Hi, next project: a floor-mounted seven-axis robot arm for the firms that build car-body and gearbox lines. They have to put 50 kg parts into openings where the elbow of a six-axis arm hits the fixture. They want to swing the elbow aside while the tool stands still. Plan on 150 arms a year.

What it has to do: carry 50 kg, with the load's centre up to 150 mm beyond the tool face and 100 mm off the tool axis. The wrist centre must get 1.45 m out from the base axis at any height from 0.3 to 1.1 m, all round, with no blind sector. Speeds: 150°/s for the base turn, 180°/s for the tool turn, 110°/s for the rest. It should repeat within 0.15 mm. Keep it under 720 kg, because that's what the customers' shop cranes lift. It mustn't drop when the power fails, and base and shoulder need metal stops behind the software limits. The halls are at 5 to 45 °C, with oil mist and grinding dust. The tool needs two 8 mm air lines and six wires for 24 V signals, and from the elbow to the tool nothing may hang outside. A fitter must be able to change the cables on site without crimping or soldering.

It has to fit what's there. The floor plates have eight M20 holes on 230 x 400 and 385 x 320 mm, and two 12 mm pins, 195 mm from both centre lines on the right-hand side. The tool face is ISO 9409-1-80-6-M8, with a 100 h7 spigot, a 50 H7 bore and 8 H7 pin holes. Our cabinet gives 200 V three-phase to each motor and 24 V for brakes, 8.7 kVA in all. We have milling, turning, grinding, gear cutting, welding, sheet metal and painting in house. Outside we have foundries, forges, moulders, platers, a board assembler, and the usual motor, reducer and bearing suppliers.

The designer's answer:

**What the loads ask of each axis**

The worst pose is the arm stretched out level. The load's centre then lies 875 + 610 + 350 + 150 = 1,985 mm from the shoulder axis, so the load alone asks 50 × 9.81 × 1.985 = 974 N m. The arm's own weight adds an estimated 1,880. From base to tool I call the axes S, L, E, U, R, B and T.

| Axis | Holds, N m | Rated / peak, N m | Speed, °/s |
|---|---|---|---|
| S | no weight | 1,190 / 3,550 | 170 |
| L | about 2,850 | 3,150 / 7,900 | 130 |
| E, U | about 930 | 1,225 / 2,230 | 130 |
| R, B | about 300 | 470 / 1,100 | 130 |
| T | 50 × 9.81 × 0.1 = 49 | 165 / 440 | 200 |

**1. The seventh axis goes into the lower arm.** E turns along the lower arm, between shoulder and elbow, so the elbow can circle while the tool stands still. A rail under the base would also give seven axes. It moves the foot, though, and leaves the elbow in the same plane.

**2. Link lengths.** L stands 145 mm in front of S and 540 mm up. At 1.45 m out and 1.1 m high the wrist centre is √(1,305² + 560²) = 1,420 mm from L. Links of 875 and 610 mm give 1,485. The lower arm hangs on one side of the turret and its neck curves back, so that S, E, R and T lie in one plane.

**3. Two kinds of drive.** One hollow actuator type for all joints would be tidy, but the large one is rated 1,225 N m and L needs 2,850.
- L has a 4.4 kW flanged motor on a cycloidal reducer: 28.4 × 139 × 0.8 = 3,158 N m.
- S has a 4 kW motor beside its axis. A 24-tooth pinion drives an 84-tooth gear on a hollow reducer, 118.5 in all: 12.6 × 118.5 × 0.8 = 1,194 N m. A motor on the axis would block the harness.
- E to T have hollow actuators in three sizes, with strain-wave gears. Motors at the elbow with shafts to the wrist would fill the bore that the harness needs.

**4. Inside a hollow actuator.** A frameless motor, brake and encoder sit on one hollow shaft. The front bearing locates the shaft. The rear one floats on a wave spring, which takes up the play and keeps the encoder gap between 0.5 and 0.7 mm. A guard tube turns with the output, so nothing rubs the harness at motor speed. The tubes' bores are 48, 40 and 30 mm. The large gear's input turns at 130 / 6 × 121 = 2,622 rpm.

**5. Iron below, aluminium above.** Base, turret, lower arm and E ring are ductile iron, for stiffness. From the elbow out the links are A356-T6, because a kilogram in the wrist, some 1.66 m from L, costs L 16 N m.

**6. Joints that don't slip.** A pilot centres each driven flange and one diamond pin clocks it, so pin and pilot never fight. Friction carries the torque. At E, ten M10 screws at 25 kN on an 86 mm radius hold 10 × 25,000 × 0.15 × 0.086 = 3,225 N m, against a peak of 2,230. Captive hardened washers spread the heads' load on the aluminium.

**7. A full circle with a metal stop.** A fixed stop has width, so it would leave a blind sector. Here a dog under the turret pushes a slider that gives way 39 mm to either side. That is 10.6° at 208 mm. Half the widths of dog and slider take back 7.6°, so S stops at 183°. Lugs cast on the turret stop L at −63° and about 130°, for a range of −60° to +125°.

**8. The harness.** It rises through S in a 64 mm bore. The motor fills the L axis, so the harness passes the shoulder in a sleeved outside loop and enters the lower arm through a plate. From there it runs inside. Rubber grips hold every line on each link. Over the shortest free length, 0.32 m, a 170° turn twists it by 531° per metre, so I use torsion cable for 720. It is made as three finished looms that meet at two break connectors. Their plugs pass the guard tubes one by one.

**Making, at 150 a year**

- Links, base and turret: cored sand castings, with 1.5° draft on the links' sides and about 3 mm of stock on machined faces. Cover windows double as core supports and hand access. A welded arm of these curved hollow shapes would need many formed plates.
- Covers and connector box: A356 sand castings.
- Actuator frames, shafts and bearing shields: turned C45, with ground seats. R ring and tool flange: turned C45. Rear covers and output caps: turned 6061-T6. Guard tubes: drawn stainless tube.
- S gears: hobbed 16MnCr5, case hardened.
- Brackets, trays and plates: laser-cut S235 of 3.04 and 4.76 mm. Stop parts: S355, which bends in a crash before it breaks.
- Bought: motors, reducers, brakes, encoders, bearings, seals, connectors, cables.

**Assembly and service**

1. Build each actuator on the bench. The output cap hides the wave generator's screws, so it goes in last.
2. Put the base on a stand, as five of the turret's 18 screws come from below. Fit the S reducer, stop, gear and turret, then anchor the base.
3. Fit the S motor, the L reducer and motor, and the lower arm.
4. Add E ring, E actuator and elbow. Four E screws lie inside the elbow, so drive them through its window before the U actuator goes in. Then add the upper arm root.
5. Build forearm, wrist and tool flange on the bench and bolt them on whole.
6. Thread the looms, close the split grips round them, join the breaks and fit the covers.

**Check against the brief**

- 50 kg with its offset: motor torque met at E, U, R, B and T, by the table. At L to be tested: 2,850 of 3,150 N m rests on estimated casting weights. To be tested too: the tilting moment on the main bearings of the S and L reducers.
- Reach: met. At 1.45 m out the wrist centre gets up to 540 + 709 = 1,249 mm, and below 0.3 m. Its greatest reach is 1,630 mm.
- No blind sector: met, ±180°.
- Speeds: met at 130 and 200°/s for E to T, where 110 and 180 are asked; U's hardest lift takes 930 × 1.92 / 0.75 = 2.4 kW of its 2.8. L is to be tested: raising the stretched, loaded arm at 110°/s takes 2,850 × 1.92 / 0.8 = 6.8 kW, and its motor is rated 4.4 kW, so it can do that only briefly. Its heating over a full work cycle has to be worked out; if it's too much, L needs a larger motor. The base turn is missed in some poses: the drive gives 170°/s, but the controller slows S when the arm is stretched and loaded. That keeps the E output bearing within the 2,180 N m at which it may run. Before release E needs a larger strain-wave gear, whose built-in output bearing bears the moment at 150°/s in every pose; that moment is still to be worked out for E and R. The larger gear changes the actuator's frame, the E ring and the elbow's foot, and adds weight that L must lift, with only 300 N m in hand. The model still has the smaller gear and the parts that fit it.
- Repeat within 0.15 mm: to be tested.
- Mass: met, 640 of 720 kg, which leaves 80 for the larger E gear.
- Holding without power: met. L's brake holds 30 × 139 = 4,170 N m against 2,850, E's and U's 20 × 121 = 2,420 against 930, R's and B's 6 × 161 = 966 against 300, T's 3 × 101 = 303 against 49. How far the arm sinks if power fails at full speed is still to be worked out. Such a stop may put an estimated 2,400 N m on the E bearing, whose static rating is 8,800.
- Metal stops on base and shoulder: in place, at 183°, −63° and about 130°. Their strength in a crash at full speed is to be tested. The other five axes rely on the controller's limits.
- Floor plate and tool face: met, with eight M20 holes on 230 × 400 and 385 × 320 mm, 12 mm pin holes at 195 mm on the right, and six M8 on 80 mm with 100 h7, 50 H7 and 8 H7. If two rear bolts alone took L's peak, each would carry 7,900 / 0.42 / 2 = 9.4 kN. That is 38 N/mm² in an M20, and even class 4.6 yields only at 240.
- Cabinet: 200 V and 24 V met; 8.7 kVA to be tested. The motors add up to 17.1 kW, so they can't all run at full power together. The controller needs a cap on their joint draw, and the speeds left under it must be calculated.
- Air and signals, with nothing outside from elbow to tool: met, by a socket with two air ports and six poles in the tool flange's bore. The loop at the shoulder stays exposed.
- Cable change without crimping or soldering: met, as the looms come with plugs, lugs and modules fitted.
- Mist, dust and 5 to 45 °C: to be tested. Cover rims take liquid gasket.
- Thin spot: the root's collar leaves 5.5 mm of wall outside the R ring's M6 threads. Its stress from preload and bending must be calculated before release.

design.py (build123d, millimetres) builds the pieces and their assembly, and ends with product, the parts list, where each made piece names the folder of its shop programs. Its other words: bodies: what moves as one, the first standing still; joins: how the copies of a body hold; joints: a tree, each at 0 in the pose drawn; stops: copies that meet at the end of a range; couples: gears, screws, belts and cables; followers: pushed along until they touch; cables: drawn only; order: each copy with the way it comes from, and how far; show: about six seconds of the product at work; stands: false if it is held, hung or bolted down; mounted: what a wall, door or bench holds; pushed: stays until it is moved on; yearly: how many are made in a year; spec: the ratings, loads, sizes and flows of such a product; drives: what moves each axis; tools: tool points with their payload; tolerances: datums, sizes and fits that matter, by piece. Part 1 of 5:

FILE: design.py
"""Seven-axis arm for 50 kg: axes S, L, E, U, R, B, T. x is forward; the lower arm is on the -y side."""
import math
from collections import namedtuple
from dataclasses import dataclass
from functools import cache

from build123d import *


# ---------------------------------------------------------------- axes
L_X, L_Z = 145, 540
LOWER, UPPER, WRIST = 875, 610, 350  # L to U, U to B, B to the flange
U_Z, B_X = L_Z + LOWER, L_X + UPPER

# ---------------------------------------------------------------- general
STOCK = 3  # on the machined faces of castings
DRAFT = 1.5
LEAD_IN = 0.5
PILOT_PLAY, SEAT_PLAY = 0.02, 0.07  # on the radius of a turned pilot, and of a milled seat in a link
CUTTER_R = 10  # the corners of milled flats
UP, DOWN = (Align.CENTER, Align.CENTER, Align.MIN), (Align.CENTER, Align.CENTER, Align.MAX)
ROUND = math.sqrt(0.5)  # the fullness of a conic that is a circle's arc
# thread: pitch, clearance hole, head, counterbore (ISO 4762, ISO 273)
Thread = namedtuple("Thread", "pitch clear head sink")
M = {3: Thread(0.5, 3.4, 5.5, 6.5), 4: Thread(0.7, 4.5, 7, 8), 5: Thread(0.8, 5.5, 8.5, 10), 6: Thread(1, 6.6, 10, 11), 8: Thread(1.25, 9, 13, 15),
     10: Thread(1.5, 11, 16, 18), 12: Thread(1.75, 13.5, 18, 20), 16: Thread(2, 17.5, 24, 26), 20: Thread(2.5, 22, 30, 33)}
LOCK_WASHERS = {4: (7, 0.5), 6: (10, 0.7), 8: (13, 0.8)}  # serrated and captive, as wide as the head: diameter and thickness


def polar(r, angles):
    return [(r * math.cos(math.radians(a)), r * math.sin(math.radians(a))) for a in angles]


def evenly(count, first=0):
    return [first + 360 * k / count for k in range(count)]


def both_sides(spots):
    return [(u, side * v) for u, v in spots for side in (1, -1)]


def facing(way, at, u=0, v=0):
    """The plane at that coordinate which looks along way ("+X" to "-Z"); u and v shift its origin along the other two axes."""
    sign, k = (1 if way[0] == "+" else -1), "XYZ".index(way[1])
    origin = [u, v]
    origin.insert(k, at)
    return Plane(origin, x_dir=(0, 1, 0) if k == 0 else (1, 0, 0), z_dir=[sign * (i == k) for i in range(3)])


@dataclass
class Holes:
    """Like holes that go in from a plane. A thread is drawn at its major diameter; a counterbore has its floor on the plane and is open for rise above it."""
    plane: Plane
    spots: list
    d: float
    depth: float
    kind: str = "drill"  # "drill", "tap" or "ream"
    through: bool = False
    sink: float = 0
    rise: float = 0
    pitch: float = 0
    drilled: float = 0  # the depth of the drill under a thread or a reamed hole
    notches: list = ()  # the angle toward which each counterbore is open

    def __post_init__(self):
        if self.kind == "tap":
            self.pitch = self.pitch or M[self.d].pitch
        self.core = round(self.d - self.pitch + 1e-6, 1) if self.kind == "tap" else self.d - 0.2 * (self.kind == "ream")
        self.drilled = self.drilled or self.depth + (0 if self.through or self.kind == "drill" else 2.5 * self.pitch + 0.5 if self.kind == "tap" else 1)


def tapped(plane, spots, m, depth, through=False, **more):
    return Holes(plane, spots, m, depth, "tap", through, **more)


def reamed(plane, spots, d, depth, through=False, **more):
    return Holes(plane, spots, d, depth, "ream", through, **more)


def cleared(plane, spots, m, grip, rise=0, sink=0):
    """Clearance holes for screws whose heads bear on the plane."""
    return Holes(plane, spots, M[m].clear, grip, through=True, sink=(sink or M[m].sink) * bool(rise), rise=rise)


@dataclass
class Seat:
    """A round seat: faced to the radius face on its plane, then bored in steps of (radius, depth). The step numbered pilot has a lead-in."""
    plane: Plane
    face: float
    steps: list
    pilot: int = 0
    clear: float = 16  # how far the facing reaches above the plane


@dataclass
class Flat:
    """A milled flat or slot: a rectangle with round corners about the plane's origin."""
    plane: Plane
    length: float
    width: float
    corner: float = CUTTER_R


# ---------------------------------------------------------------- hollow actuators
class Bearing(namedtuple("Bearing", "name bore r w")):
    """A thin ball bearing with C3 clearance. Only its inner ring, which turns, is pressed."""
    journal = property(lambda b: b.bore + 0.006)  # k5
    seat = property(lambda b: b.r + 0.005)  # H6


class Round(float):
    """The radius of a rounded corner in a turned shape."""


# A plastic ring over a guard tube's rear end: the tube's radii, the mouth's radius, the ring's own, and its screws
Mouth = namedtuple("Mouth", "tube_bore tube_r round r screws")


@dataclass(frozen=True)
class Size:
    """One size of actuator. z runs toward the output, from the face that bears on the link."""
    name: str
    gear: int  # the strain-wave gear's size
    ratio: int
    torque: float  # the motor's rated torque, N m
    watts: int
    flange_r: float  # the frame's flange and the crossed roller bearing's outer ring
    flange_t: float
    ring_h: float
    bolt_r: float
    bolt_m: int
    bolt_sink: float
    bolt_length: float
    boss_r: float  # the circular spline, which is the output
    out_r: float
    out_m: int
    out_grip: float
    out_length: float
    cup_r: float  # the flexspline
    wave_h: float
    body_r: float
    stator_r: float
    stator_bore: float
    stator_l: float
    brake_l: float
    bore_r: float
    bearing: Bearing  # the front bearing, which locates the rotor
    tail: Bearing  # the rear bearing, which floats
    strip: tuple  # the width and thickness of the wave spring behind it
    tube_stock: float
    tube_r: float
    lead_r: float  # where the plugs stand on the cover
    plug_angle: float  # of the motor's plug, seen from behind; both plugs stand toward the link's window, which is at 180
    plug: int  # the thread of the motor's socket
    lead: float  # the motor's three cores in their sleeve: 2.5 mm2 each in 6, 1 mm2 each in 4

    ring_top = property(lambda s: s.flange_t + s.ring_h)
    out = property(lambda s: s.ring_top + 10)
    wave_top = property(lambda s: s.out - 10)
    hub_top = property(lambda s: s.out - 2)  # of the wave generator
    shaft_end = property(lambda s: s.wave_top - 8)
    bearing_top = property(lambda s: s.wave_top - s.wave_h - 7)
    nose = property(lambda s: s.bearing_top - NIP)
    nose_r = property(lambda s: s.bearing.r + 10)
    bearing_z = property(lambda s: s.bearing_top - s.bearing.w)
    land = property(lambda s: s.bearing_z - 2)  # between the front bearing and the seal
    rear = property(lambda s: -s.stator_l)
    collar = property(lambda s: s.rear + 6)
    key_z = property(lambda s: s.rear - 3)
    hub_end = property(lambda s: s.rear - 9)  # of the brake
    tail_z = property(lambda s: s.hub_end - s.tail.w)
    brake_back = property(lambda s: s.rear - s.brake_l)
    shield_back = property(lambda s: s.brake_back - SHIELD_RIM - SPIGOT)
    tail_end = property(lambda s: s.shield_back - ENCODER_H)
    back = property(lambda s: s.shield_back - COVER_L)
    shaft_r = property(lambda s: s.bearing.bore)
    wave_r = property(lambda s: s.shaft_r - 0.5)
    track_r = property(lambda s: s.shaft_r + 2.5)  # under both seals
    seal_r = property(lambda s: s.track_r + 5)
    encoder_r = property(lambda s: s.tail.bore - 0.5)
    shield_r = property(lambda s: s.tail.r + 4)
    tube_bore = property(lambda s: s.tube_r - 2)
    cap_r = property(lambda s: s.cup_r + 3)
    hub_r = property(lambda s: s.seal_r + 3.5)  # of the output cap
    cover_r = property(lambda s: (s.stator_r + s.body_r - 1) / 2)
    bolts = property(lambda s: polar(s.bolt_r, evenly(12, 15)))
    keepers = property(lambda s: polar(s.bolt_r, (0, 180)))
    link_dowel = property(lambda s: polar(s.bolt_r, [90]))
    gear_dowel = property(lambda s: polar(s.bolt_r, [270]))
    out_screws = property(lambda s: polar(s.out_r, [a for a in evenly(12, 15) if a not in DOWEL_ANGLES]))
    out_dowels = property(lambda s: polar(s.out_r, DOWEL_ANGLES))
    out_pin = property(lambda s: s.out_dowels[:1])
    ports = property(lambda s: polar((s.hub_r + s.cap_r) / 2, (150, 210)))  # grease goes in by one and out by the other; screws in them jack the cap out
    wave_screws = property(lambda s: polar((s.wave_r + s.bore_r) / 2, evenly(6, 30)))
    cover_screws = property(lambda s: polar(s.cover_r, evenly(4, 45)))
    earth = property(lambda s: polar(s.cover_r, [180]))
    head_screws = property(lambda s: polar(s.shield_r + 2.5, (0, 180)))
    retainer_screws = property(lambda s: polar(s.bearing.r + 5, evenly(6)))
    plugs = property(lambda s: polar(s.lead_r, (s.plug_angle, -s.plug_angle)))  # of motor and encoder
    lead_hole = property(lambda s: polar(s.lead_r - 1, [s.plug_angle]))
    leads = property(lambda s: [(s.lead, (0, 0)), (BRAKE_LEAD, (s.lead / 2 + 2.5, 0))])  # of motor and brake, and their places in the grommet
    mouth = property(lambda s: Mouth(s.tube_bore, s.tube_r, 6, s.tube_r + 14, polar(s.tube_r + 9, (90, 270))))


LARGE = Size("Large", 58, 120, 13.5, 2800, flange_r=125, flange_t=14, ring_h=40, bolt_r=112, bolt_m=10, bolt_sink=11, bolt_length=60,
             boss_r=97, out_r=86, out_m=10, out_grip=16, out_length=35, cup_r=73, wave_h=18, body_r=96, stator_r=85, stator_bore=61, stator_l=64, brake_l=24,
             bore_r=29, bearing=Bearing("6814", 35, 45, 10), tail=Bearing("6813-2RZ", 32.5, 42.5, 10), strip=(3, 1.5), tube_stock=53.975, tube_r=26, lead_r=72, plug_angle=-120, plug=23, lead=6)
MIDDLE = Size("Middle", 45, 160, 3.9, 1200, flange_r=95, flange_t=12, ring_h=32, bolt_r=86.5, bolt_m=8, bolt_sink=9, bolt_length=50,
              boss_r=75, out_r=66, out_m=8, out_grip=14, out_length=30, cup_r=56, wave_h=14, body_r=75, stator_r=66, stator_bore=46, stator_l=38, brake_l=18,
              bore_r=23.5, bearing=Bearing("6812", 30, 39, 10), tail=Bearing("6811-2RZ", 27.5, 36, 9), strip=(3, 1), tube_stock=44.45, tube_r=22, lead_r=52, plug_angle=120, plug=17, lead=4)
SMALL = Size("Small", 40, 100, 2.2, 700, flange_r=83, flange_t=10, ring_h=30, bolt_r=76.5, bolt_m=6, bolt_sink=0, bolt_length=50,
             boss_r=67, out_r=59, out_m=6, out_grip=8, out_length=20, cup_r=50, wave_h=13, body_r=65, stator_r=56, stator_bore=40, stator_l=28, brake_l=18,
             bore_r=18.5, bearing=Bearing("6810", 25, 32.5, 7), tail=Bearing("6809-2RZ", 22.5, 29, 7), strip=(2.5, 0.7), tube_stock=34.925, tube_r=17, lead_r=46, plug_angle=120, plug=17, lead=4)
DOWEL_ANGLES, FRAME_DOWEL = (105, 255), 6
# A pilot centres each bolted flange, and one diamond pin clocks it; on a gear's output it takes the first of the two pin holes. The pin gives 0.12 or more each way along the radius
PIN_PRESS, PIN_PLAY, PIN_LAND, PIN_FLANK = 0.006, 0.03, 0.2, 30  # on the radius of its shank (m6) and of its head; its lands, as a share of its diameter; the angle of its flanks
STATOR_TOP, FRAME_WEB = 3, 6  # the stator's shoulder, and the rear face of the frame's web
SHIELD_RIM, LEAD_HOLE, BRAKE_LEAD = 4, 16, 2  # the bearing shield, and the hole for its grommet
COVER_L, COVER_FLOOR, SPIGOT = 17, 5, 2  # the rear cover, and the pilots between frame, brake, shield, cover and gear
CAP_T, CAP_HUB, CAP_SUNK, KEEPER_HEADS = 8, 9, 0.3, 33
TUBE_STOP, TUBE_SEAT, TUBE_CORD = 2, 5, 1.5  # the guard tube's place in the cap, and the O-ring that carries its rear end
TUBE_PROUD, MOUTH_GRIP = 1, 3.5  # how far its rear end stands into the bell mouth; the plastic under that ring's screws
# Both rings of the front bearing are clamped: the outer by a retainer, the inner by the wave generator. Each stands proud of its seat by more than its width can stray.
NIP, RETAINER_LAP, END_PLAY = 0.2, 2.5, 0.15
# The wave springs press with 500, 250 and 135 N. That is more than the gear's thrust at rated torque with the rotor's weight (490, 235 and 100 N), so the bearing's own play stays taken up.
WAVE_SPRING = (3, 4.25)  # fitted and free height
SHAFT_SEAL_W, OUT_SEAL = 5, (3, 5)
ENCODER_H, HEAD_T, ENCODER_PLUG, PLUG_AMPS = 10, 3, 12, {17: 20, 23: 30}
ENCODER_GAP = 0.6  # in the middle of that play: 0.5 as the spring holds the rotor, 0.7 at most at peak torque
MOTOR_LUG = (0.8, 15, 2.2)  # a flat ring lug: its thickness, its reach, its barrel's radius
KEY, KEY_DEPTH, KEY_FIT = (6, 4, 10), 2.5, 0.03  # DIN 6885, low form: width, height, length; its keyway is P9
PRESS, BOND = 0.045, 0.04  # on the radius: a pressed cap, and the gap of a seat that is bonded with retaining compound
CAPTIVE_WASHERS, CAPTIVE_T = {8: 15, 10: 18}, 1.6  # ISO 7092, under the output screws that bear on aluminium

# ---------------------------------------------------------------- base and connector box
FOOT_HALF, FOOT_WAIST, FOOT_T, FOOT_CORNER = 227, 203, 25, 55
FOOT_LOBE_X, FOOT_LOBE_Y, FOOT_RAMP = 98, 120, 30  # where the corner lobes begin
ANCHORS = both_sides([(-115, 200), (115, 200), (-192.5, 160), (192.5, 160)])  # M20 on 230 x 400 and 385 x 320
FOOT_PINS = [(-195, -195), (195, -195)]
ANCHOR_BOSS_R, ANCHOR_Z = 18, 34
DRUM_R, BASE_TOP = 184, 185
DRUM_WALL, DRUM_FLANGE = 30, 38
RIB_T, RIB_R, RIB_TOP = 32, 218, 178
NECK_X, NECK_HALF, NECK_TOP = -243, 122, 180
WINDOW, WINDOW_Z = (170, 112, 20), 88  # from the box into the drum: width, height, corner
BOX_L, BOX, BOX_Z, BOX_WALL = 133, (262, 204, 12), 109, 13
PLATE_T, PLATE_R = 4.76, 5
BOX_FLOOR, HARNESS_V, BOX_SIDE_TAP = BOX_WALL + 1, 24, (-18, 126)
# The sheet holder that grips the harness in the window: its leg, the clamp on it, half its width, its flange, and the tongue's end and edge
HOLDER_LEG, HOLDER_CLAMP, HOLDER_HALF, HOLDER_FLANGE, HOLDER_TONGUE = 55, 40, 47, 61, (82, -16)
HOLDER_SCREWS, BOX_EARTH = [(98, -8), (98, 28)], [(-98, 0)]
# On the connector plate: u runs toward +y and v down.
Housing = namedtuple("Housing", "at cutout screws")  # heavy-duty bulkhead housings
POWER_PLUG, ARM_PLUG = (Housing((u, 10), (35, 112), (32, 130)) for u in (-36, 20))  # size 24B
SIGNAL_PLUG = Housing((-92, 24), (35, 65), (32, 83))  # size 10B
CABINET_PLUGS = POWER_PLUG, ARM_PLUG, SIGNAL_PLUG
USER_SOCKET, AIR_INLETS, BOARD_AT, CELL_AT = (-92, -54), [(66, -64), (102, -64)], (80, 42), (78, -16)
USER_PLATE, USER_HOLES, USER_BORE, USER_THREAD, USER_TAIL = 50, 38, 30, 20, 12  # the square plate that carries an M23 socket by its M20 x 1.5 thread
BOARD, BOARD_HOLES, BOARD_PLUGS, BOARD_LIFT = (70, 46, 1.6), (60, 36), 22, 8

# ---------------------------------------------------------------- S axis
S_CASE_R, S_PILOT_R, S_CARRIER_R, S_SLEEVE = 184, 155, 142, (37, 50)  # a hollow cycloidal reducer of size 200
S_BOTTOM, S_FLANGE_TOP, S_CASE_TOP, S_OUT = 146, 207, 240, 250
S_CASE_SCREWS, S_CASE_DOWEL = polar(168, evenly(12, 15)), polar(168, [180])
S_OUT_SCREWS, S_OUT_DOWEL = polar(126, (60, 75, 165, 180, 195, 210, 240, 255, 270, 285, 300)), polar(126, [225])
S_SUNK_SCREWS, S_UNDER_SCREWS = polar(126, (90, 150)), polar(126, range(-30, 31, 15))  # under the motor's flange, and from below into the cheek's foot
S_UNDER_HEADS, S_RACES, S_SUMP, S_DRAIN = 160, (178, 220), (145, 6), (90, 162)  # the sump's radius and half height; the drain's angle and z
S_HOME = [(-192, 92)]  # a pin drops through the deck into the base
S_JACKS = polar(168, (0, 120, 240))  # threads that jack the reducer out of its pilot
# The stop of S: a dog under the deck's front meets a slider on the base's neck. The slider gives way along its guide, so that S passes 180 degrees either way and is stopped at 183.
DOG_R, DOG_STEP, DOG_TRACK = 210, 15, (196, 223, 2)  # the circle of its screws and their angle apart; the track that is faced for it: radii and depth
DOG_T, DOG_NOSE, DOG_WINGS, DOG_BOTTOM = 19.05, 24, (80, 10), 213  # its plate; the width of its nose; the length and height of its wings
GUIDE_X, GUIDE_Z, GUIDE, GUIDE_SCREWS = -208, 178, (44, 168, 19.05), both_sides([(0, 71)])  # the guide's place, and its width, length and plate
GUIDE_PAD, GUIDE_POCKET, GUIDE_CORNER = 208, 10, 5  # the length of its pad; the depth and the corners of the pocket in which the slider's foot runs
SLIDER_BAR, SLIDER_POST, SLIDER_H, SLIDER_PLAY, SLIDER_TRAVEL = 31.75, 20, 53, 0.1, 39  # its square bar, the width of its post, and its travel each way
MODULE, GEAR_TEETH, PINION_TEETH, BACKLASH = 2.5, 84, 24, 0.12
GEAR_Z, GEAR_W, GEAR_RECESS, GEAR_SCREWS = 274, 20, 3, polar(44, evenly(6))
S_MOTOR_ANGLE, S_MOTOR_Z = 120, 331
S_MOTOR_AT = polar(MODULE * (GEAR_TEETH + PINION_TEETH) / 2, [S_MOTOR_ANGLE])[0]
PINION_Z, PINION_W, PINION_L = 272, 24, 50
CHAMBER_R, CHAMBER_TOP, POCKET_R, POCKET_Z = 113, 303, 38, 258  # the rooms of gear and pinion
S_TUBE_STOCK, S_TUBE_R, S_TUBE_BORE, S_TUBE_TOP = 69.85, 34.5, 32, 317
S_MOUTH = Mouth(S_TUBE_BORE, S_TUBE_STOCK / 2, 10, 62, polar(56, evenly(4, 45)))
Servo = namedtuple("Servo", "flange pilot bolt_r bolt_m body_r body_l cap_r cap_l shaft_r shaft_l key")
S_MOTOR = Servo(130, 55, 72.5, 8, 62, 195, 44, 48, 14, S_MOTOR_Z - PINION_Z, (8, 7, 36))
L_MOTOR = Servo(180, 57.15, 100, 12, 79, 166, 45, 48, 17.5, 79, (10, 8, 40))
MOTOR_FLANGE_T, MOTOR_PILOT_H, MOTOR_SEAMS = 15, 5, (0.25, 0.6)  # the seams between end shield, stator and brake, as shares of the body's length

# ---------------------------------------------------------------- turret
DECK_R, DECK_Z0, DECK_Z1 = 228, 252, 275
DECK_BOSS_R, DECK_SEAT = 178, 245
EAR_R, EAR_AT, EAR_ANGLE = 40, 222, 48
HUMP, HUMP_AT, HUMP_TOP = (308, 381, 102), (-18, 8), 322  # over the S gears: length, width, corner
PAD_X, PAD_Y, PAD_W, PAD_Z = 104, 238, 42, (268, 306)  # for the transport brackets
SIDE_PAD, SIDE_PAD_TAPS = (-9, -186, 86, 316), [(-15, z) for z in (293, 306)]  # on the hump's near side: x, y, length, top
BRACKET_PAD, BRACKET_SCREWS = (-156, -62, 34, 96), [(-154, -35), (-154, -90)]
DOG_SCREWS = polar(DOG_R, (-DOG_STEP / 2, DOG_STEP / 2))
DOG_HOLES = polar(DOG_R, [90 - DOG_STEP, 90, 270 - DOG_STEP, 270, 270 + DOG_STEP])  # a further dog on two of these restricts S to +100, or to -85 or -100 degrees
DECK_HOLES = polar(198, (315, 330))  # for the user's fittings
CHEEK_FACE, CHEEK_BACK = -76, 42
# y, radius about L, then the front flank from the round down to the deck as (x, z)
CHEEK_ROWS = [(-79, 167, [(297, 470), (245, 400), (205, 335), (212, 268)]), (-35, 167, [(302, 468), (258, 392), (214, 328), (218, 268)]),
              (8, 162, [(316, 465), (268, 384), (224, 322), (220, 268)]), (45, 142, [(316, 462), (272, 380), (228, 320), (216, 268)])]
CHEEK_HEEL = [(64, 385), (50, 268)]  # the rear flank
GUSSET, GUSSET_X, GUSSET_T = [(30, 270), (150, 270), (142, 300), (56, 425), (30, 425)], (96, 152), 22  # under the L motor
CHEEK_POCKET, CHEEK_WEB, CHEEK_RING = [(107, 322), (132, 322), (132, 284), (190, 284), (192, 342), (238, 400), (284, 462), (280, 490), (107, 490)], 40, 150  # cored from behind
DECK_GROOVE, DECK_GROOVE_ARCS = (148, 163, 300), [(55, 41), (140, 163)]  # cored from below: radii and top; start and arc
STOP_LUG, STOP_Y = [(180, 268), (236, 268), (236, 286), (212, 318), (206, 344), (180, 352)], (-58, -20)
# L's rear stop: a rib under the arm's neck meets a lug on the cheek, 3 degrees behind the end of the range
REAR_STOP, REAR_LUG = -63, [(150, 0), (198, 0), (194, 26), (150, 46)]  # the lug: along the arm at that angle, and back from the rib's flank
REAR_RIB, REAR_RIB_W = [(182, -84), (214, -84), (214, -26), (182, -26)], 36  # the rib: along the arm, and y

# ---------------------------------------------------------------- L axis
L_SEAT, L_OUT, L_REAR = -62, -140, -20  # y of the reducer's flange, output and rear face
L_FLANGE_R, L_FLANGE_T, L_CASE_R, L_CASE_FRONT, L_CARRIER_R = 152, 28, 134, -128, 123  # a cycloidal reducer of size 380
L_CASE_SCREWS = polar(143, evenly(16, 11.25))
L_SMALL_SCREWS = polar(113, [group + a for group in evenly(3) for a in range(-30, 31, 12)])
L_LARGE_SCREWS = polar(88, [group + a for group in evenly(3) for a in (-10, 10)])
L_DOWELS, L_GREASE = polar(101, evenly(3)), polar(85, [168]) + polar(62, [168])
L_SMALL_HEADS, L_LARGE_HEADS = -172, -170
L_SLEEVE_R, L_SLEEVE_WEB, L_CHAMBER = 27, 8, (120, 6)  # the input gear, and its web under the screw; the grease room's radius and floor
L_OUTLET = (185, 436)  # x and z of the grease outlet on the motor's side
HUB_TAPS = [(66, -z) for z in (62, 75, 88)] + [(x, 86) for x in (58, 71, 84)]
HUB_FLAT, HUB_FLAT_L, HUB_HOLE = (-161, -120), 110, (166, 169, -92)  # the flat for the home gauge; the second gauge hole under the hub: angle, radius, y

# ---------------------------------------------------------------- links
# Each link lies along its own x, with its cross joint on y. A row is x, y0, y1, the y at which the link is highest, half its height,
LOWER_ROWS = [(0, -196, -78, -94, 168, 2.6, 6), (100, -194, -78, -95, 167, 2.6, 6), (190, -178, -79, -98, 161, 2.8, 4), (265, -168, -72, -100, 149, 2.8, 2),
              (345, -164, -50, -96, 145, 2.4, 1.4), (400, -161, -40, -96, 125, 2, 1.2), (445, -157, -44, -96, 100, 1.6, 1), (466, -146, -56, -98, 70, 1.2, 1), (473, -128, -70, -98, 34, 1, 1)]
NECK_ROWS = [(207, -135, 20, -84, 120, 1, 0.62), (216, -140, 40, -84, 131, 1, 0.62), (263, -140, 62, -80, 136, 1, 0.68), (330, -140, 96, -52, 135, 0.85, 0.72),
             (392, -140, 127, -18, 136, 0.74, ROUND), (443, -147, 147, 0, 147, ROUND, ROUND), (466, -149, 149, 0, 149, ROUND, ROUND), (489, -149, 149, 0, 149, ROUND, ROUND)]
LOWER_ROOM = [(88, -174, -112, -128, 140, 2, 2.4), (140, -168, -106, -122, 141, 2.2, 2.6), (192, -159, -99, -114, 139, 2.4, 3), (265, -150, -91, -108, 130, 2.6, 2), (345, -146, -70, -100, 126, 2.2, 1.4),
              (400, -143, -60, -98, 104, 2, 1.2), (434, -139, -62, -98, 78, 1.6, 1.1), (447, -130, -72, -98, 56, 1.2, 1.05)]
NECK_ROOM = [(226, -120, 10, -84, 104, 0.95, 0.62), (235, -122, 26, -84, 113, 0.95, 0.62), (269, -122, 43, -80, 116, 0.95, 0.68), (335, -122, 77, -52, 115, 0.85, 0.72),
             (397, -122, 108, -18, 117, 0.74, ROUND), (440, -126, 126, 0, 126, ROUND, ROUND), (458, -122, 122, 0, 122, ROUND, ROUND)]
HUB_WALL = [(0, -200), (152, -200), (152, -122), (170, -114), (170, -80), (0, -80)]  # what stays solid round the L reducer: radius, y
LOWER_SEAM, LOWER_TOP, LOWER_BLEND = -82, 486, 40
OVAL_X, OVAL_Y, OVAL_R, OVAL_STRAIGHT, OVAL_RIM = 310, -180, 110, 30, 19
OVAL_SCREWS = [(side * (OVAL_STRAIGHT / 2 + u), v) for u, v in polar(OVAL_R - 9, (32, -32, 76, -76)) for side in (1, -1)]
OVAL_SOCKET, OVAL_FITTING, OVAL_VENT = 47, -24, 103  # along the plate from its middle
E_RING_R, E_RING_Z0, E_RING_Z1, E_RING_PILOT = 145, -45, 22, (120, 5)  # z from the face that carries the actuator
MARK_PLATE, MARK_TAB, MARK_SCREWS = (166, 214, 27, 50), (20, 66), (172.5, 202.5)  # from angle, to angle, from z, to z; its tab's width and top
E_RING_SCREWS, E_RING_DOWEL, E_RING_EYES = polar(138, evenly(16, 11.25)), polar(136, [0]), (202.5, 292.5)

ELBOW_FOOT, ELBOW_FOOT_R, ELBOW_FOOT_T = -287, 120, 22
ELBOW_FLARE = [(-268, -114, 116, 0, 115, ROUND, ROUND), (-263, -112, 80, -16, 112, ROUND, 0.72), (-252, -110, 52, -30, 110, ROUND, 0.78), (-228, -108, 34, -40, 109, ROUND, 0.9),
               (-198, -106, 17, -48, 108, ROUND, 1), (-160, -104, 4, -52, 106, ROUND, 1)]
ELBOW_SEAM, ELBOW_R, ELBOW_FACE, U_SEAT = 15, 149, -138, -12
# y, radius about U, the lower end, half the width there and the corner's radius
ELBOW_ROWS = [(-141, 122, 253, 121, 93), (-110, 125, 274, 122, 100), (-75, 133, 300, 122, 108), (-45, 141, 312, 117, 92), (-18, 146, 320, 100, 80), (0, 148, 320, 74, 60), (12, 148, 320, 30, 22)]
ELBOW_ROOM = [(-122, 108, 240, 105, 82), (-104, 114, 260, 107, 82), (-75, 121, 262, 105, 50), (-44, 128, 262, 99, 32)]
ELBOW_NECK_ROOM = [(-48, 138, 262, 99), (-26, 143, 262, 84), (-12, 146, 262, 63), (-2, 150, 262, 34)]  # y, from, to, half the width

ROOT_SEAM, ROOT_FACE, ROOT_END = 18, 135, 265
ROOT_ROWS = [(0, 14, 131, 32, 158, 8, 1.3), (60, 14, 131, 36, 152, 8, 1.3), (130, 14, 131, 48, 136, 4, 1.3), (158, 6, 131, 50, 129, 1.2, 1.2), (178, -22, 130, 44, 124, 0.78, 1.15),
             (202, -62, 129, 30, 120, ROUND, 1), (228, -98, 125, 12, 119, ROUND, 0.8), (248, -119, 121, 1, 120, ROUND, ROUND), (268, -121, 121, 0, 121, ROUND, ROUND)]
ROOT_ROOM = [(0, 71, 118, 80, 127, 4, 1.2), (60, 71, 118, 80, 124, 4, 1.2), (120, 69, 118, 80, 115, 3, 1.3), (150, 52, 118, 76, 111, 1.4, 1.25), (176, 0, 117, 56, 110, 0.85, 1.15),
             (204, -48, 115, 30, 107, ROUND, 1), (230, -84, 106, 10, 103, ROUND, 0.8), (248, -96, 96, 0, 96, ROUND, ROUND)]
R_RING_R, R_RING_T, R_RING_PILOT, R_RING_POCKET, R_RING_SUNK = 123, 28, (104, 4), 82, 9
R_RING_SCREWS, R_RING_DOWEL, R_RING_EARTH, R_RING_JACKS = polar(114.5, evenly(16, 11.25)), polar(113, [0]), polar(53, [180]), polar(114.5, (0, 112.5, -112.5))  # each jacking thread lies midway between two screws
ROOT_COLLAR = 20  # as wide as the ring and longer than its threads, which have 5.5 of wall
LUG_T, LUG_BARREL = 1, (-11, 0, 14)  # an angled ring lug: where its wire enters

FORE_END, FORE_SEAM, FORE_FACE, B_SEAT = -314, -14, 100, 10
FORE_SKIRT = (108, -274)  # radius, and where it ends
FORE_ROWS = [(0, -18, 96, 6, 115, 6, 3), (-60, -18, 96, 12, 111, 5, 3), (-115, -16, 97, 44, 102, 1.6, 2.4), (-148, -18, 97, 52, 100, 0.7, 1.8), (-168, -51, 98, 48, 100, 0.61, 1.5),
             (-188, -92, 99, 24, 102, 0.66, 1.1), (-225, -105, 105, 0, 106, ROUND, 0.74), (-255, -106, 106, 0, 106, ROUND, ROUND), (-284, -106, 106, 0, 106, ROUND, ROUND)]
FORE_ROOM = [(0, 34, 84, 56, 101, 3, 2), (-60, 34, 84, 56, 97, 3, 2), (-100, 32, 84, 58, 91, 1.6, 2), (-126, 6, 85, 54, 88, 0.8, 1.8), (-150, -6, 86, 52, 88, 0.66, 1.6),
             (-173, -44, 87, 44, 89, 0.64, 1.3), (-192, -85, 88, 16, 92, 0.67, 1), (-225, -94, 92, 0, 94, ROUND, 0.74), (-243, -90, 90, 0, 90, ROUND, ROUND)]

WRIST_SEAM, WRIST_FACE, WRIST_END = -17, -100, 267
WRIST_ROWS = [(0, -97, -13, -42, 117, 4, 5), (55, -97, -13, -46, 110, 4, 4), (112, -97, -15, -60, 94, 4, 1.6), (142, -97, -11, -62, 87, 3, 0.8), (168, -97, 44, -52, 85, 2, 0.65),
              (197, -96, 82, -18, 85, 1.2, 0.69), (226, -90, 85, -2, 85, 0.8, ROUND), (248, -85, 85, 0, 85, ROUND, ROUND), (270, -84, 84, 0, 84, ROUND, ROUND)]
WRIST_ROOM = [(0, -84, -61, -70, 103, 2, 3), (55, -84, -61, -70, 96, 2, 3), (104, -84, -58, -70, 82, 2, 2), (128, -84, -36, -64, 76, 2, 1), (149, -84, -20, -60, 74, 2, 0.8),
              (174, -84, 37, -44, 74, 1.5, 0.64), (197, -83, 72, -12, 76, 1, 0.7), (226, -77, 75, 0, 75, 0.75, ROUND), (246, -68, 68, 0, 68, ROUND, ROUND)]
MARK_PAD, MARK_SLOT = (32, 28, 5), (6.35, 2.5)  # the lands with a slot for the home key: length, width, height; the slot's width and depth
ELBOW_MARK, ROOT_MARK, FORE_MARK = (ELBOW_FOOT + 9, 2 - ELBOW_FOOT_R), (ROOT_END - 13, 2 - R_RING_R), (FORE_SKIRT[1] + 6, 2 - FORE_SKIRT[0])  # x, y
# L, U, B and T are homed by a gauge with two pins, which go into a hole on each side of the joint. The holes' radius and place along the axis
HOME_PIN, L_HOME, U_HOME, B_HOME, T_HOME = 6, [(168, -50), (168, -112)], [(150, 8), (159, 30)], [(116, -2), (118, -30)], [(85, 257), (70, -26)]

# The tool flange is ISO 9409-1-80-6-M8, with a spigot of 100 h7, a bore of 50 H7 and pin holes of 8 H7.
TOOL_SPIGOT, TOOL_DISC, TOOL_BORE, TOOL_CIRCLE = (50, 18), (70, 19), 25, 40
TOOL_SOCKET, TOOL_SOCKET_SCREWS = (3, 16, 20), polar(21, evenly(4, 45))  # deep in the bore: its flange, its height and its tail's length

# ---------------------------------------------------------------- covers
# A row is the height over the rim, the radius about the joint, the far end, half the width there and the corner's radius.
ELBOW_COVER = [(0, 121, 252, 120, 92), (11, 119.5, 249, 118.5, 90), (22, 114, 241, 113, 84), (31, 100, 220, 99, 72), (37, 78, 188, 77, 56), (40, 48, 150, 47, 36)]
SIDE_COVER = [(0, 117, 224, 82, 34), (11, 115, 220, 80, 33), (22, 108, 206, 73, 29), (32, 92, 186, 59, 23), (39, 68, 168, 43, 17), (42, 38, 152, 23, 11)]
FORE_COVER = [(0, 105, 200, 72, 34), (14, 103, 196, 70, 33), (27, 98, 186, 66, 30), (37, 85, 168, 55, 24), (43, 64, 146, 40, 17), (46, 36, 124, 21, 11)]
COVER_WALL, COVER_RIM, COVER_SEAT, COVER_SINK, COVER_BOSS = 5, 14, 7, 14.3, 11.5
ELBOW_COVER_SCREWS = both_sides(polar(115, (155, 112)) + [(66, 114), (172, 113), (243, 50)])
SIDE_COVER_SCREWS = both_sides(polar(111, (152, 103, 62)) + [(124, 79), (209, 68)])
FORE_COVER_SCREWS = both_sides(polar(97, (152, 100)) + [(80, 76.5), (184, 57)])  # 8 inside the rim
FINS, FIN_PITCH, FIN_T, FIN_DEPTH, FIN_LINE = 9, 22, 9, 7, (12, 36, 56)  # the grooves end at a line 12 over U, which rises to 36 over a width of 2 x 56

# ---------------------------------------------------------------- outside cable run
SHEET_T, SHEET_R = 3.04, 4
SLEEVE_R, CLAMP_W, CLAMP_T, CLAMP_HOLES, CLINCH_HOLE = 27, 26, 2, 38, 8.7
SADDLE_HOLES, CLIP_HOLE = both_sides([(0, CLAMP_HOLES)]), [(0, -CLAMP_HOLES)]
LOOP_Y, LOOP_X, LOOP_Z = -233, -205, 440  # the sleeve's middle: beside the arm, and along the bracket
BRACKET_SADDLE, BRACKET_CLIP, ARM_CLAMP_X, ARM_BRACKET_SCREWS = -46, -166, 100, [(166, 30), (166, -30)]
FITTING_THREAD, FITTING_R, FITTING_BEND, FITTING_NUT = 50, 29, 44, 26
# Behind the sleeve the wall's edge stands 13 over the sleeve's middle, so that sleeve and tie lie on the flat face and 3 clear of that edge
BRACKET_WALL = [(-200, 7), (-18, 7), (-18, 78), (36, 78), (36, 158), (-66, 158), (-66, 122), (-156, 122), (-162, 128), (-245, 128), (-245, 30), (-200, 30)]  # y, and z over the pad
BRACKET_FLOOR, BRACKET_SIDE = 99, (-268, 117, (38, 119), (54, 18))  # the side: its y, length, the ends of its bend, its lower step
BRACKET_TIE_HOLE = (108, 76, 5)  # in the side, for a cable tie: its height over the pad, its place along the side, its diameter
ARM_BRACKET = (78, 132, 180, 100)  # its lower end, web, upper end and width
LINER_L, ARM_LINER = 30, (108, 76)  # the black liners in the clamps; that on the arm: its middle and length
TIE_D, TIE_AT = 3.5, -136
# The flat support that holds the harness inside the forearm, on two posts; the lines go in sideways by its gap
SUPPORT_R, SUPPORT_RIM, SUPPORT_GAP, SUPPORT_SCREWS, POST_R, POST_L = 24, 8, 12, both_sides([(45, 50)]), 6, 20
FORE_SUPPORT, FORE_BOSS_R = (-152, 35), 11  # x of its hole, and y of the posts' feet
BUSH_L, BUSH_COLLAR, SQUEEZE = 12, (3, 2), 1.02  # the split rubber bushes, which have a hole for each line and are so much wider than their seats
BUSH_LIPS = (3.5, 4)  # of the forearm's bush, on both sides of the support: width and thickness
# The harness parts at two break connectors. Each lies on a tray, and behind it the lines gather into a saddle clamp; x runs along the lines from the connector's middle
POLE_PITCH, POLE_GRID, BREAK_L, BREAK_WALL, BREAK_FOOT, FAN = 18, (4, 3), 34, 2, 4, 39
BREAK_HOLES, TRAY_HALF, TRAY_CORNER, TRAY_CLAMP = both_sides([(0, 45)]), 54, 5, BREAK_L / 2 + FAN + CLAMP_W / 2
ARM_TRAY_X, ARM_TRAY_LEGS, ARM_TRAY_SCREWS = 65, (29, 26), both_sides([(19, 40)])  # from the oval plate; the legs' length, and half the gap between them for the fitting's nut; the screws down the legs
ROOT_TRUNK, ROOT_BEND, ROOT_TRAY_SCREWS, ROOT_BOSS_R = 113, 50, both_sides([(40, CLAMP_HOLES)]), 10  # y of the harness in the upper arm root, and its bend out of U

# ---------------------------------------------------------------- where the links and their joints lie
AT_LOWER, AT_ELBOW = Pos(L_X, 0, L_Z) * Rot(0, -90, 0), Pos(L_X, 0, U_Z) * Rot(0, -90, 0)
AT_ROOT, AT_WRIST = Pos(L_X, 0, U_Z), Pos(B_X, 0, U_Z)
ELBOW_COVER_AT, ROOT_COVER_AT = facing("-Y", ELBOW_FACE).rotated((0, 180, 0)), facing("+Y", ROOT_FACE)
FORE_COVER_AT, WRIST_COVER_AT = facing("+Y", FORE_FACE).rotated((0, 180, 0)), facing("-Y", WRIST_FACE)
OVAL_AT, BOX_AT = facing("-Y", OVAL_Y, OVAL_X), facing("-X", NECK_X, 0, BOX_Z)
S_MOTOR_SEAT, L_MOTOR_SEAT = facing("+Z", S_MOTOR_Z).rotated((0, 0, S_MOTOR_ANGLE)).shift_origin((*S_MOTOR_AT, S_MOTOR_Z)), facing("+Y", CHEEK_BACK, L_X, L_Z)
E_MOUNT, U_MOUNT = facing("+X", LOWER_TOP - E_RING_Z0), facing("+Y", U_SEAT)
R_OUT = ROOT_END + R_RING_T - R_RING_SUNK - UPPER
R_MOUNT, B_MOUNT, T_MOUNT = facing("-X", R_OUT + MIDDLE.out).rotated((180, 0, 0)), facing("-Y", B_SEAT), facing("+X", WRIST_END)
E_OUT = E_MOUNT.origin.X + LARGE.out - LOWER
ROOT_TRAY_AT = facing("+Y", ROOT_TRUNK - SLEEVE_R - SHEET_T, ROOT_BEND + BREAK_L / 2)


# ================================================================ what is machined on each piece
def mount(s, plane, sunk, face, wall):
    """The seat, the tapped holes and the dowel hole in which an actuator stands, sunk so far under a face."""
    steps = [(s.flange_r + 0.5, sunk)] * bool(sunk) + [(s.body_r + SEAT_PLAY, sunk + wall + STOCK + 1)]
    return (Seat(plane.offset(sunk), face, steps, len(steps) - 1), tapped(plane, s.bolts, s.bolt_m, s.bolt_length - s.ring_top + s.bolt_sink + 2),
            reamed(plane, s.link_dowel, FRAME_DOWEL, FRAME_DOWEL + 1))


def driven(s, plane, sunk, face, rise=8):
    """The seat, screw holes and pin hole by which a link sits on an actuator's output, and the holes over its grease plugs. The plane is the output face and looks toward the actuator."""
    floor = s.out_grip + 2 * STOCK + 1
    steps = [(s.flange_r + 2, sunk - 7)] * (sunk > 7) + [(s.boss_r + SEAT_PLAY, sunk), (s.hub_r + 1, sunk + floor)]
    return (Seat(plane.offset(sunk), face, steps, len(steps) - 2), cleared(plane.reverse().offset(s.out_grip), s.out_screws, s.out_m, s.out_grip, rise, CAPTIVE_WASHERS[s.out_m] + 0.5),
            reamed(plane, [(x, -y) for x, y in s.out_pin], s.out_m, s.out_m + 1), Holes(plane, s.ports, 10, floor, through=True))


def motor_seat(m, plane, wall):
    return tapped(plane, polar(m.bolt_r, evenly(4, 45)), m.bolt_m, 1.25 * m.bolt_m + 8), Seat(plane, 0, [(m.pilot + PILOT_PLAY, wall)])


def cover_face(rows, plane, screws):
    _, r, end, _, _ = rows[0]
    return Flat(plane.shift_origin(plane.from_local_coords(((end - r) / 2, 0))), end + r + 30, 2 * r + 60), tapped(plane, screws, 5, 11)


def mark_slot(x, y):
    return Flat(facing("-Y", y - MARK_PAD[2] + MARK_SLOT[1], x), MARK_PAD[0] + 10, MARK_SLOT[0], MARK_SLOT[0] / 2)


def radial(r, angle, z):
    """The plane that looks outward at that place on a cylinder."""
    (x, y), = polar(1, [angle])
    return Plane((r * x, r * y, z), x_dir=(0, 0, 1), z_dir=(x, y, 0))


def home_hole(axis, angle, r, at):
    """A gauge hole in a link's round, at that angle about the axis, which is a plane's z."""
    return reamed(Plane(axis.location * radial(r, angle, at).location), [(0, 0)], HOME_PIN, 9, drilled=9.5)


def named(**features):
    return namedtuple("Work", features)(**features)


CROSS_AXIS = facing("+Y", 0)  # of a link
BOX_SCREWS = both_sides([(-100, 52), (100, 52)])
PLATE_SCREWS = both_sides([(u, BOX[1] / 2 - 7) for u in (-112, 0, 112)] + [(u, 40) for u in (7 - BOX[0] / 2, BOX[0] / 2 - 7)])
BASE_WORK = named(
    sole=Flat(facing("-Z", 0, -10), 540, 500), rear=Flat(facing("-X", NECK_X, 0, 90), 300, 230),
    seat=Seat(facing("+Z", BASE_TOP), DRUM_R + 4, [(S_PILOT_R + SEAT_PLAY, DRUM_FLANGE + STOCK + 1)]),
    case=tapped(facing("+Z", BASE_TOP), S_CASE_SCREWS, 12, 21), dowel=reamed(facing("+Z", BASE_TOP), S_CASE_DOWEL, 10, 11),
    anchors=cleared(facing("+Z", ANCHOR_Z), ANCHORS, 20, ANCHOR_Z, 4, 38), pins=reamed(facing("+Z", FOOT_T), FOOT_PINS, 12, FOOT_T, True, rise=1),
    box=tapped(BOX_AT, BOX_SCREWS, 8, 15), home=reamed(facing("+Z", GUIDE_Z), S_HOME, 8, 12, drilled=12.5),
    drain=Holes(radial(DRUM_R + 2, *S_DRAIN), [(0, 0)], 16, DRUM_R + 3 - S_PILOT_R, through=True),
    stop_pad=Flat(facing("+Z", GUIDE_Z, GUIDE_X - 14.5), 74, GUIDE_PAD), stop=tapped(facing("+Z", GUIDE_Z, GUIDE_X), GUIDE_SCREWS, 12, 19))

BOX_WORK = named(
    front=Flat(facing("-Z", 0), 320, 260), rear=Flat(facing("+Z", BOX_L), 320, 260),
    screws=cleared(facing("+Z", BOX_WALL - 1), BOX_SCREWS, 8, BOX_WALL - 1, 4), plate=tapped(facing("+Z", BOX_L), PLATE_SCREWS, 5, 13),
    floor=tapped(facing("-Z", 0), [(u, -v) for u, v in HOLDER_SCREWS + BOX_EARTH], 6, BOX_FLOOR, True), side=tapped(facing("-X", -BOX[0] / 2, *BOX_SIDE_TAP), [(0, 0)], 4, 5, rise=1))
DOG_SEAT = facing("-Z", DECK_Z0 + DOG_TRACK[2])
S_MOTOR_TAPS, S_MOTOR_PILOT = motor_seat(S_MOTOR, S_MOTOR_SEAT, MOTOR_PILOT_H + 2)
L_MOTOR_TAPS, L_MOTOR_PILOT = motor_seat(L_MOTOR, L_MOTOR_SEAT, CHEEK_BACK - L_CHAMBER[1] + STOCK + 1)
TURRET_WORK = named(
    s_seat=Seat(facing("-Z", DECK_SEAT), DECK_BOSS_R + 3, [(S_CARRIER_R + SEAT_PLAY, S_OUT - DECK_SEAT)], clear=6),
    tube=Seat(facing("-Z", CHAMBER_TOP), 0, [(S_TUBE_R + BOND, S_TUBE_TOP - CHAMBER_TOP), (S_TUBE_BORE, HUMP_TOP - CHAMBER_TOP + 1)]),
    s_pad=Flat(S_MOTOR_SEAT, S_MOTOR.flange + 30, S_MOTOR.flange + 30), s_pilot=S_MOTOR_PILOT, s_motor=S_MOTOR_TAPS,
    bracket_pad=Flat(facing("+Z", S_MOTOR_Z, *BRACKET_PAD[:2]), BRACKET_PAD[2] + 16, BRACKET_PAD[3] + 16), bracket=tapped(facing("+Z", S_MOTOR_Z), BRACKET_SCREWS, 8, 18),
    carrier=cleared(facing("+Z", HUMP_TOP - 2), S_OUT_SCREWS, 12, HUMP_TOP - 2 - S_OUT, 3), dowel=reamed(facing("-Z", S_OUT), [(x, -y) for x, y in S_OUT_DOWEL], 10, 11),
    sunk=cleared(facing("+Z", S_MOTOR_Z - 13), S_SUNK_SCREWS, 12, S_MOTOR_Z - 13 - S_OUT, 13), under=tapped(facing("-Z", S_OUT), S_UNDER_SCREWS, 12, 23),
    s_home=reamed(facing("+Z", DECK_Z1), S_HOME, 8, DECK_Z1 - DECK_Z0, True), l_home=home_hole(facing("+Y", 0, L_X, L_Z), 180, *L_HOME[0]),
    grease=tapped(facing("+Z", HUMP_TOP), [(-30, -78), (-78, -36)], 10, HUMP_TOP - CHAMBER_TOP, True), deck=tapped(facing("+Z", DECK_Z1), DECK_HOLES, 10, DECK_Z1 - DECK_Z0, True),
    dog=tapped(DOG_SEAT, DOG_SCREWS, 10, 17), more_dogs=tapped(DOG_SEAT, [(x, -y) for x, y in DOG_HOLES], 10, DECK_Z1 - DOG_SEAT.origin.Z, True),
    l_seat=Seat(facing("-Y", CHEEK_FACE, L_X, L_Z), 172, [(L_FLANGE_R + 0.5, L_SEAT - CHEEK_FACE), (L_CASE_R + PILOT_PLAY, L_REAR + 4 - CHEEK_FACE)], 1),
    l_case=tapped(facing("-Y", L_SEAT, L_X, L_Z), L_CASE_SCREWS, 10, 19),
    l_back=Flat(L_MOTOR_SEAT, L_MOTOR.flange + 12, L_MOTOR.flange + 12), l_pilot=L_MOTOR_PILOT, l_motor=L_MOTOR_TAPS,
    l_outlet=tapped(facing("+Y", CHEEK_BACK + STOCK, *L_OUTLET), [(0, 0)], 10, 14, drilled=CHEEK_BACK + STOCK - L_CHAMBER[1] + 1),
    side_taps=tapped(facing("-Y", SIDE_PAD[1]), SIDE_PAD_TAPS, 5, 10),
    near_pads=Flat(facing("-Y", -PAD_Y, 0, 286), 290, 110), near_taps=tapped(facing("-Y", -PAD_Y), [(x, z) for x in (-PAD_X, PAD_X) for z in PAD_Z], 12, 22),
    far_pads=Flat(facing("+Y", PAD_Y, 0, 286), 290, 110), far_taps=tapped(facing("+Y", PAD_Y), [(x, -z) for x in (-PAD_X, PAD_X) for z in PAD_Z], 12, 22))
HUB_SKIN = LOWER_ROWS[0][1]
LOWER_WORK = named(
    hub=Seat(facing("+Y", LOWER_SEAM), 174, [(L_FLANGE_R + 2, 21), (L_CASE_R + 3, LOWER_SEAM - L_CASE_FRONT + 4), (L_CARRIER_R + SEAT_PLAY, LOWER_SEAM - L_OUT)], 2, 6),
    small=cleared(facing("-Y", L_SMALL_HEADS), L_SMALL_SCREWS, 10, L_OUT - L_SMALL_HEADS, L_SMALL_HEADS - HUB_SKIN),
    large=cleared(facing("-Y", L_LARGE_HEADS), L_LARGE_SCREWS, 16, L_OUT - L_LARGE_HEADS, L_LARGE_HEADS - HUB_SKIN),
    dowels=reamed(facing("-Y", HUB_SKIN), [(x, -z) for x, z in L_DOWELS], 8, L_OUT - HUB_SKIN, True),
    grease=tapped(facing("-Y", HUB_SKIN + 10), L_GREASE, 10, 14, drilled=L_OUT - HUB_SKIN - 9, sink=16, rise=10),
    taps=tapped(facing("-Y", HUB_SKIN + 8), HUB_TAPS, 5, 10, sink=6, rise=8), gauge=reamed(facing("-Z", HUB_FLAT[0], 0, HUB_FLAT[1] - 10), [(0, 0)], 6, 10, rise=2, drilled=10.5),
    oval=Flat(facing("-Y", OVAL_Y, OVAL_X + 8), 2 * OVAL_R + OVAL_STRAIGHT + 10, 2 * OVAL_R + 30), land=Flat(facing("-Y", OVAL_Y, 175), 100, 108),
    plate=tapped(OVAL_AT, OVAL_SCREWS, 6, 14), bracket=tapped(facing("-Y", OVAL_Y), ARM_BRACKET_SCREWS, 6, 11),
    top=Seat(facing("+X", LOWER_TOP), 153, [(E_RING_PILOT[0] + SEAT_PLAY, 33)]),
    ring=tapped(facing("+X", LOWER_TOP), E_RING_SCREWS, 8, 17), dowel=reamed(facing("+X", LOWER_TOP), E_RING_DOWEL, 8, 11), mark=mark_slot(LOWER_TOP - 7, -143),
    home=home_hole(CROSS_AXIS, 270, *L_HOME[1]), under=home_hole(CROSS_AXIS, *HUB_HOLE))
E_SEAT, E_TAPS, E_DOWEL = mount(LARGE, Plane.XY, E_RING_Z1, 0, E_RING_PILOT[1] - E_RING_Z0)
E_RING_WORK = named(
    seat=E_SEAT, taps=E_TAPS, pin=E_DOWEL, screws=cleared(facing("+Z", E_RING_Z0 + 55), E_RING_SCREWS, 8, 55, E_RING_Z1 - E_RING_Z0 - 54, 16),
    dowel=reamed(facing("-Z", E_RING_Z0), E_RING_DOWEL, 8, 11), **{f"eye{k}": tapped(radial(E_RING_R, angle, -6), [(0, 0)], 8, 12, rise=1) for k, angle in enumerate(E_RING_EYES, 1)})
ELBOW_WORK = named(**dict(zip(("foot", "screws", "clock", "ports", "seat", "taps", "pin", "face", "cover"), (
    *driven(LARGE, facing("-X", E_OUT), E_OUT - ELBOW_FOOT, ELBOW_FOOT_R + 6, 6), *mount(LARGE, U_MOUNT, ELBOW_SEAM - U_SEAT, ELBOW_R + 4, 32),
    *cover_face(ELBOW_COVER, ELBOW_COVER_AT, ELBOW_COVER_SCREWS)))), mark=mark_slot(*ELBOW_MARK), home=home_hole(CROSS_AXIS, 270, *U_HOME[0]))
ROOT_WORK = named(**dict(zip(("seat", "screws", "clock", "ports", "face", "cover"), (
    *driven(LARGE, Plane((0, U_SEAT + LARGE.out, 0), x_dir=(0, 0, 1), z_dir=(0, -1, 0)), U_SEAT + LARGE.out - ROOT_SEAM, 160), *cover_face(SIDE_COVER, ROOT_COVER_AT, SIDE_COVER_SCREWS)))),
    end=Seat(facing("+X", ROOT_END), R_RING_R + 10, [(R_RING_PILOT[0] + SEAT_PLAY, 22)]),
    ring=tapped(facing("+X", ROOT_END), R_RING_SCREWS, 6, 14), dowel=reamed(facing("+X", ROOT_END), R_RING_DOWEL, 6, 9), mark=mark_slot(*ROOT_MARK), home=home_hole(CROSS_AXIS, 180, *U_HOME[1]),
    bosses=Flat(ROOT_TRAY_AT.shift_origin(ROOT_TRAY_AT.from_local_coords((ROOT_TRAY_SCREWS[0][0], 0))), 2 * ROOT_BOSS_R + 10, 2 * TRAY_HALF), tray=tapped(ROOT_TRAY_AT, ROOT_TRAY_SCREWS, 6, 15))
FORE_WORK = named(**dict(zip(("r_seat", "r_taps", "r_pin", "b_seat", "b_taps", "b_pin", "face", "cover"), (
    *mount(MIDDLE, R_MOUNT, R_MOUNT.origin.X - FORE_END, FORE_SKIRT[0] + 4, 25), *mount(MIDDLE, B_MOUNT, B_SEAT - FORE_SEAM, 124, 24),
    *cover_face(FORE_COVER, FORE_COVER_AT, FORE_COVER_SCREWS)))), mark=mark_slot(*FORE_MARK), home=home_hole(CROSS_AXIS, 270, *B_HOME[0]),
    support=tapped(facing("+Y", FORE_SUPPORT[1], FORE_SUPPORT[0]), SUPPORT_SCREWS, 6, 14, sink=2 * POST_R + 2, rise=STOCK + 1))
WRIST_WORK = named(**dict(zip(("seat", "screws", "clock", "ports", "t_seat", "t_taps", "t_pin", "face", "cover"), (
    *driven(MIDDLE, facing("+Y", B_SEAT - MIDDLE.out), WRIST_SEAM - B_SEAT + MIDDLE.out, 126), *mount(SMALL, T_MOUNT, 0, 90, 21),
    *cover_face(SIDE_COVER, WRIST_COVER_AT, SIDE_COVER_SCREWS)))), b_home=home_hole(CROSS_AXIS, 270, *B_HOME[1]), t_home=home_hole(facing("+X", 0), 0, *T_HOME[0]))
R_RING_FLOOR = facing("+Z", R_RING_SUNK + MIDDLE.out_grip)
R_RING_WORK = named(
    screws=cleared(R_RING_FLOOR, MIDDLE.out_screws, 8, MIDDLE.out_grip), clock=reamed(R_RING_FLOOR, MIDDLE.out_pin, 8, MIDDLE.out_grip, True),
    rim=cleared(facing("-Z", 0), R_RING_SCREWS, 6, R_RING_T), dowel=reamed(facing("+Z", R_RING_T), [(-x, y) for x, y in R_RING_DOWEL], 6, 9),
    jacks=tapped(facing("-Z", 0), R_RING_JACKS, 6, R_RING_T, True), earth=tapped(R_RING_FLOOR, R_RING_EARTH, 6, MIDDLE.out_grip, True), ports=Holes(R_RING_FLOOR, MIDDLE.ports, 10, MIDDLE.out_grip, through=True))
TOOL_OUT = WRIST_END + SMALL.out - WRIST
TOOL_WORK = named(
    tool=tapped(Plane.XY, polar(TOOL_CIRCLE, evenly(6, 30)), 8, 15), pins=reamed(Plane.XY, polar(TOOL_CIRCLE, (0, 180)), 8, 8),
    screws=cleared(facing("+Z", TOOL_OUT + SMALL.out_grip), SMALL.out_screws, 6, SMALL.out_grip, -TOOL_OUT - SMALL.out_grip - TOOL_SPIGOT[1]),
    dowels=reamed(facing("+Z", -TOOL_SPIGOT[1]), SMALL.out_dowels, 6, -TOOL_OUT - TOOL_SPIGOT[1], True), home=home_hole(Plane.XY, 0, *T_HOME[1]))
GEAR_WORK = named(screws=cleared(facing("+Z", GEAR_W), GEAR_SCREWS, 5, GEAR_W - GEAR_RECESS))


def frame_work(s):
    top = facing("+Z", s.flange_t)
    return named(bolts=cleared(top, s.bolts, s.bolt_m, s.flange_t), keepers=tapped(top, s.keepers, 5, s.flange_t, True), dowels=reamed(top, s.link_dowel + s.gear_dowel, FRAME_DOWEL, s.flange_t, True),
                 retainer=tapped(facing("+Z", s.nose), s.retainer_screws, 3, 8), cover=tapped(facing("-Z", s.rear), s.cover_screws + s.earth, 4, 12))


def shaft_work(s):
    return named(wave=tapped(facing("+Z", s.shaft_end), s.wave_screws, 3, 11), keyway=Flat(radial(s.shaft_r - KEY_DEPTH, 0, s.key_z), KEY[2], KEY[0] - KEY_FIT, (KEY[0] - KEY_FIT) / 2))


def shield_work(s):
    back, t = facing("-Z", s.shield_back), s.brake_back - s.shield_back
    return named(screws=cleared(back.offset(-SPIGOT), s.cover_screws + s.earth, 4, SHIELD_RIM), head=tapped(back, s.head_screws, 3, t, True), leads=Holes(back, s.lead_hole, LEAD_HOLE, t, through=True))


def rear_cover_work(s):
    back = facing("-Z", s.back)
    return named(screws=cleared(back, s.cover_screws + s.earth, 4, COVER_L + SPIGOT), motor=tapped(back, s.plugs[:1], s.plug, COVER_FLOOR, True, pitch=1),
                 encoder=tapped(back, s.plugs[1:], ENCODER_PLUG, COVER_FLOOR, True, pitch=1), mouth=tapped(back, s.mouth.screws, 3, COVER_FLOOR, True))


def mouth_work(m):
    return named(screws=cleared(facing("+Z", MOUTH_GRIP), m.screws, 3, MOUTH_GRIP, m.round + 2 - MOUTH_GRIP))


def output_cap_work(s):
    socket = {"socket": tapped(facing("+Z", s.out + CAP_HUB), TOOL_SOCKET_SCREWS, 3, TUBE_STOP + TUBE_SEAT, True)} if s is SMALL else {}
    return named(ports=tapped(facing("+Z", s.out - CAP_SUNK), s.ports, 6, CAP_T - CAP_SUNK, True), **socket)


def cover_work(rows, spots):
    rim, screws = keyhole(*rows[0][1:], draft=0).outer_wire(), cleared(facing("+Z", COVER_SEAT), spots, 5, COVER_SEAT, 30, COVER_SINK)
    outward = [rim.closest_points(Vector(spot))[0] - Vector(spot) for spot in spots]
    screws.notches = [round(math.degrees(math.atan2(way.Y, way.X))) for way in outward]
    return named(rim=Flat(facing("-Z", 0, 60), 440, 300), screws=screws)


# ================================================================ features
def chamfered(points):
    """The (radius, z) corners of a turned shape. A third number chamfers that corner; a Round gives the two ends of its arc."""
    corners = []
    for before, (r, z, *edge), after in zip(points[-1:] + points, points, points[1:] + points[:1]):
        corners += [(r + (p[0] - r) * edge[0] / math.dist(p[:2], (r, z)), z + (p[1] - z) * edge[0] / math.dist(p[:2], (r, z))) for p in (before, after)] if edge else [(r, z)]
    return corners


def half_section(points):
    with BuildSketch(Plane.XZ) as sketch:
        with BuildLine():
            Polyline(*chamfered([corner[:2] if isinstance(corner[-1], Round) else corner for corner in points]), close=True)
        make_face()
        for r, z, radius in (corner for corner in points if isinstance(corner[-1], Round)):
            fillet(vertices().sort_by_distance((r, z, 0))[0], radius)
    return sketch.sketch


def turned(points):
    with BuildPart() as part:
        revolve(half_section(points), Axis.Z)
    return part.part


def ring(r0, r1, z0, z1):
    return turned([(r0, z0), (r1, z0), (r1, z1), (r0, z1)])


def hole_tools(h):
    r, core, past = h.d / 2, h.core / 2, 0.5 * h.through
    points = [(0, h.rise), (h.sink / 2, h.rise), (h.sink / 2, 0), (r, 0)] if h.sink else [(0, h.rise), (r, h.rise)]
    points.append((r, -h.depth - past))
    if h.drilled > h.depth:
        points += [(core, -h.depth), (core, -h.drilled)]
    points.append((0, -h.drilled - (past or core * math.tan(math.radians(31)))))
    tool = turned(points)
    if h.notches:
        tool += Solid.make_box(h.sink, h.sink, h.rise, Plane((0, -h.sink / 2, 0)))
    return [tool.moved(h.plane.location * Pos(*spot) * Rot(0, 0, turn)) for spot, turn in zip(h.spots, h.notches or [0] * len(h.spots))]
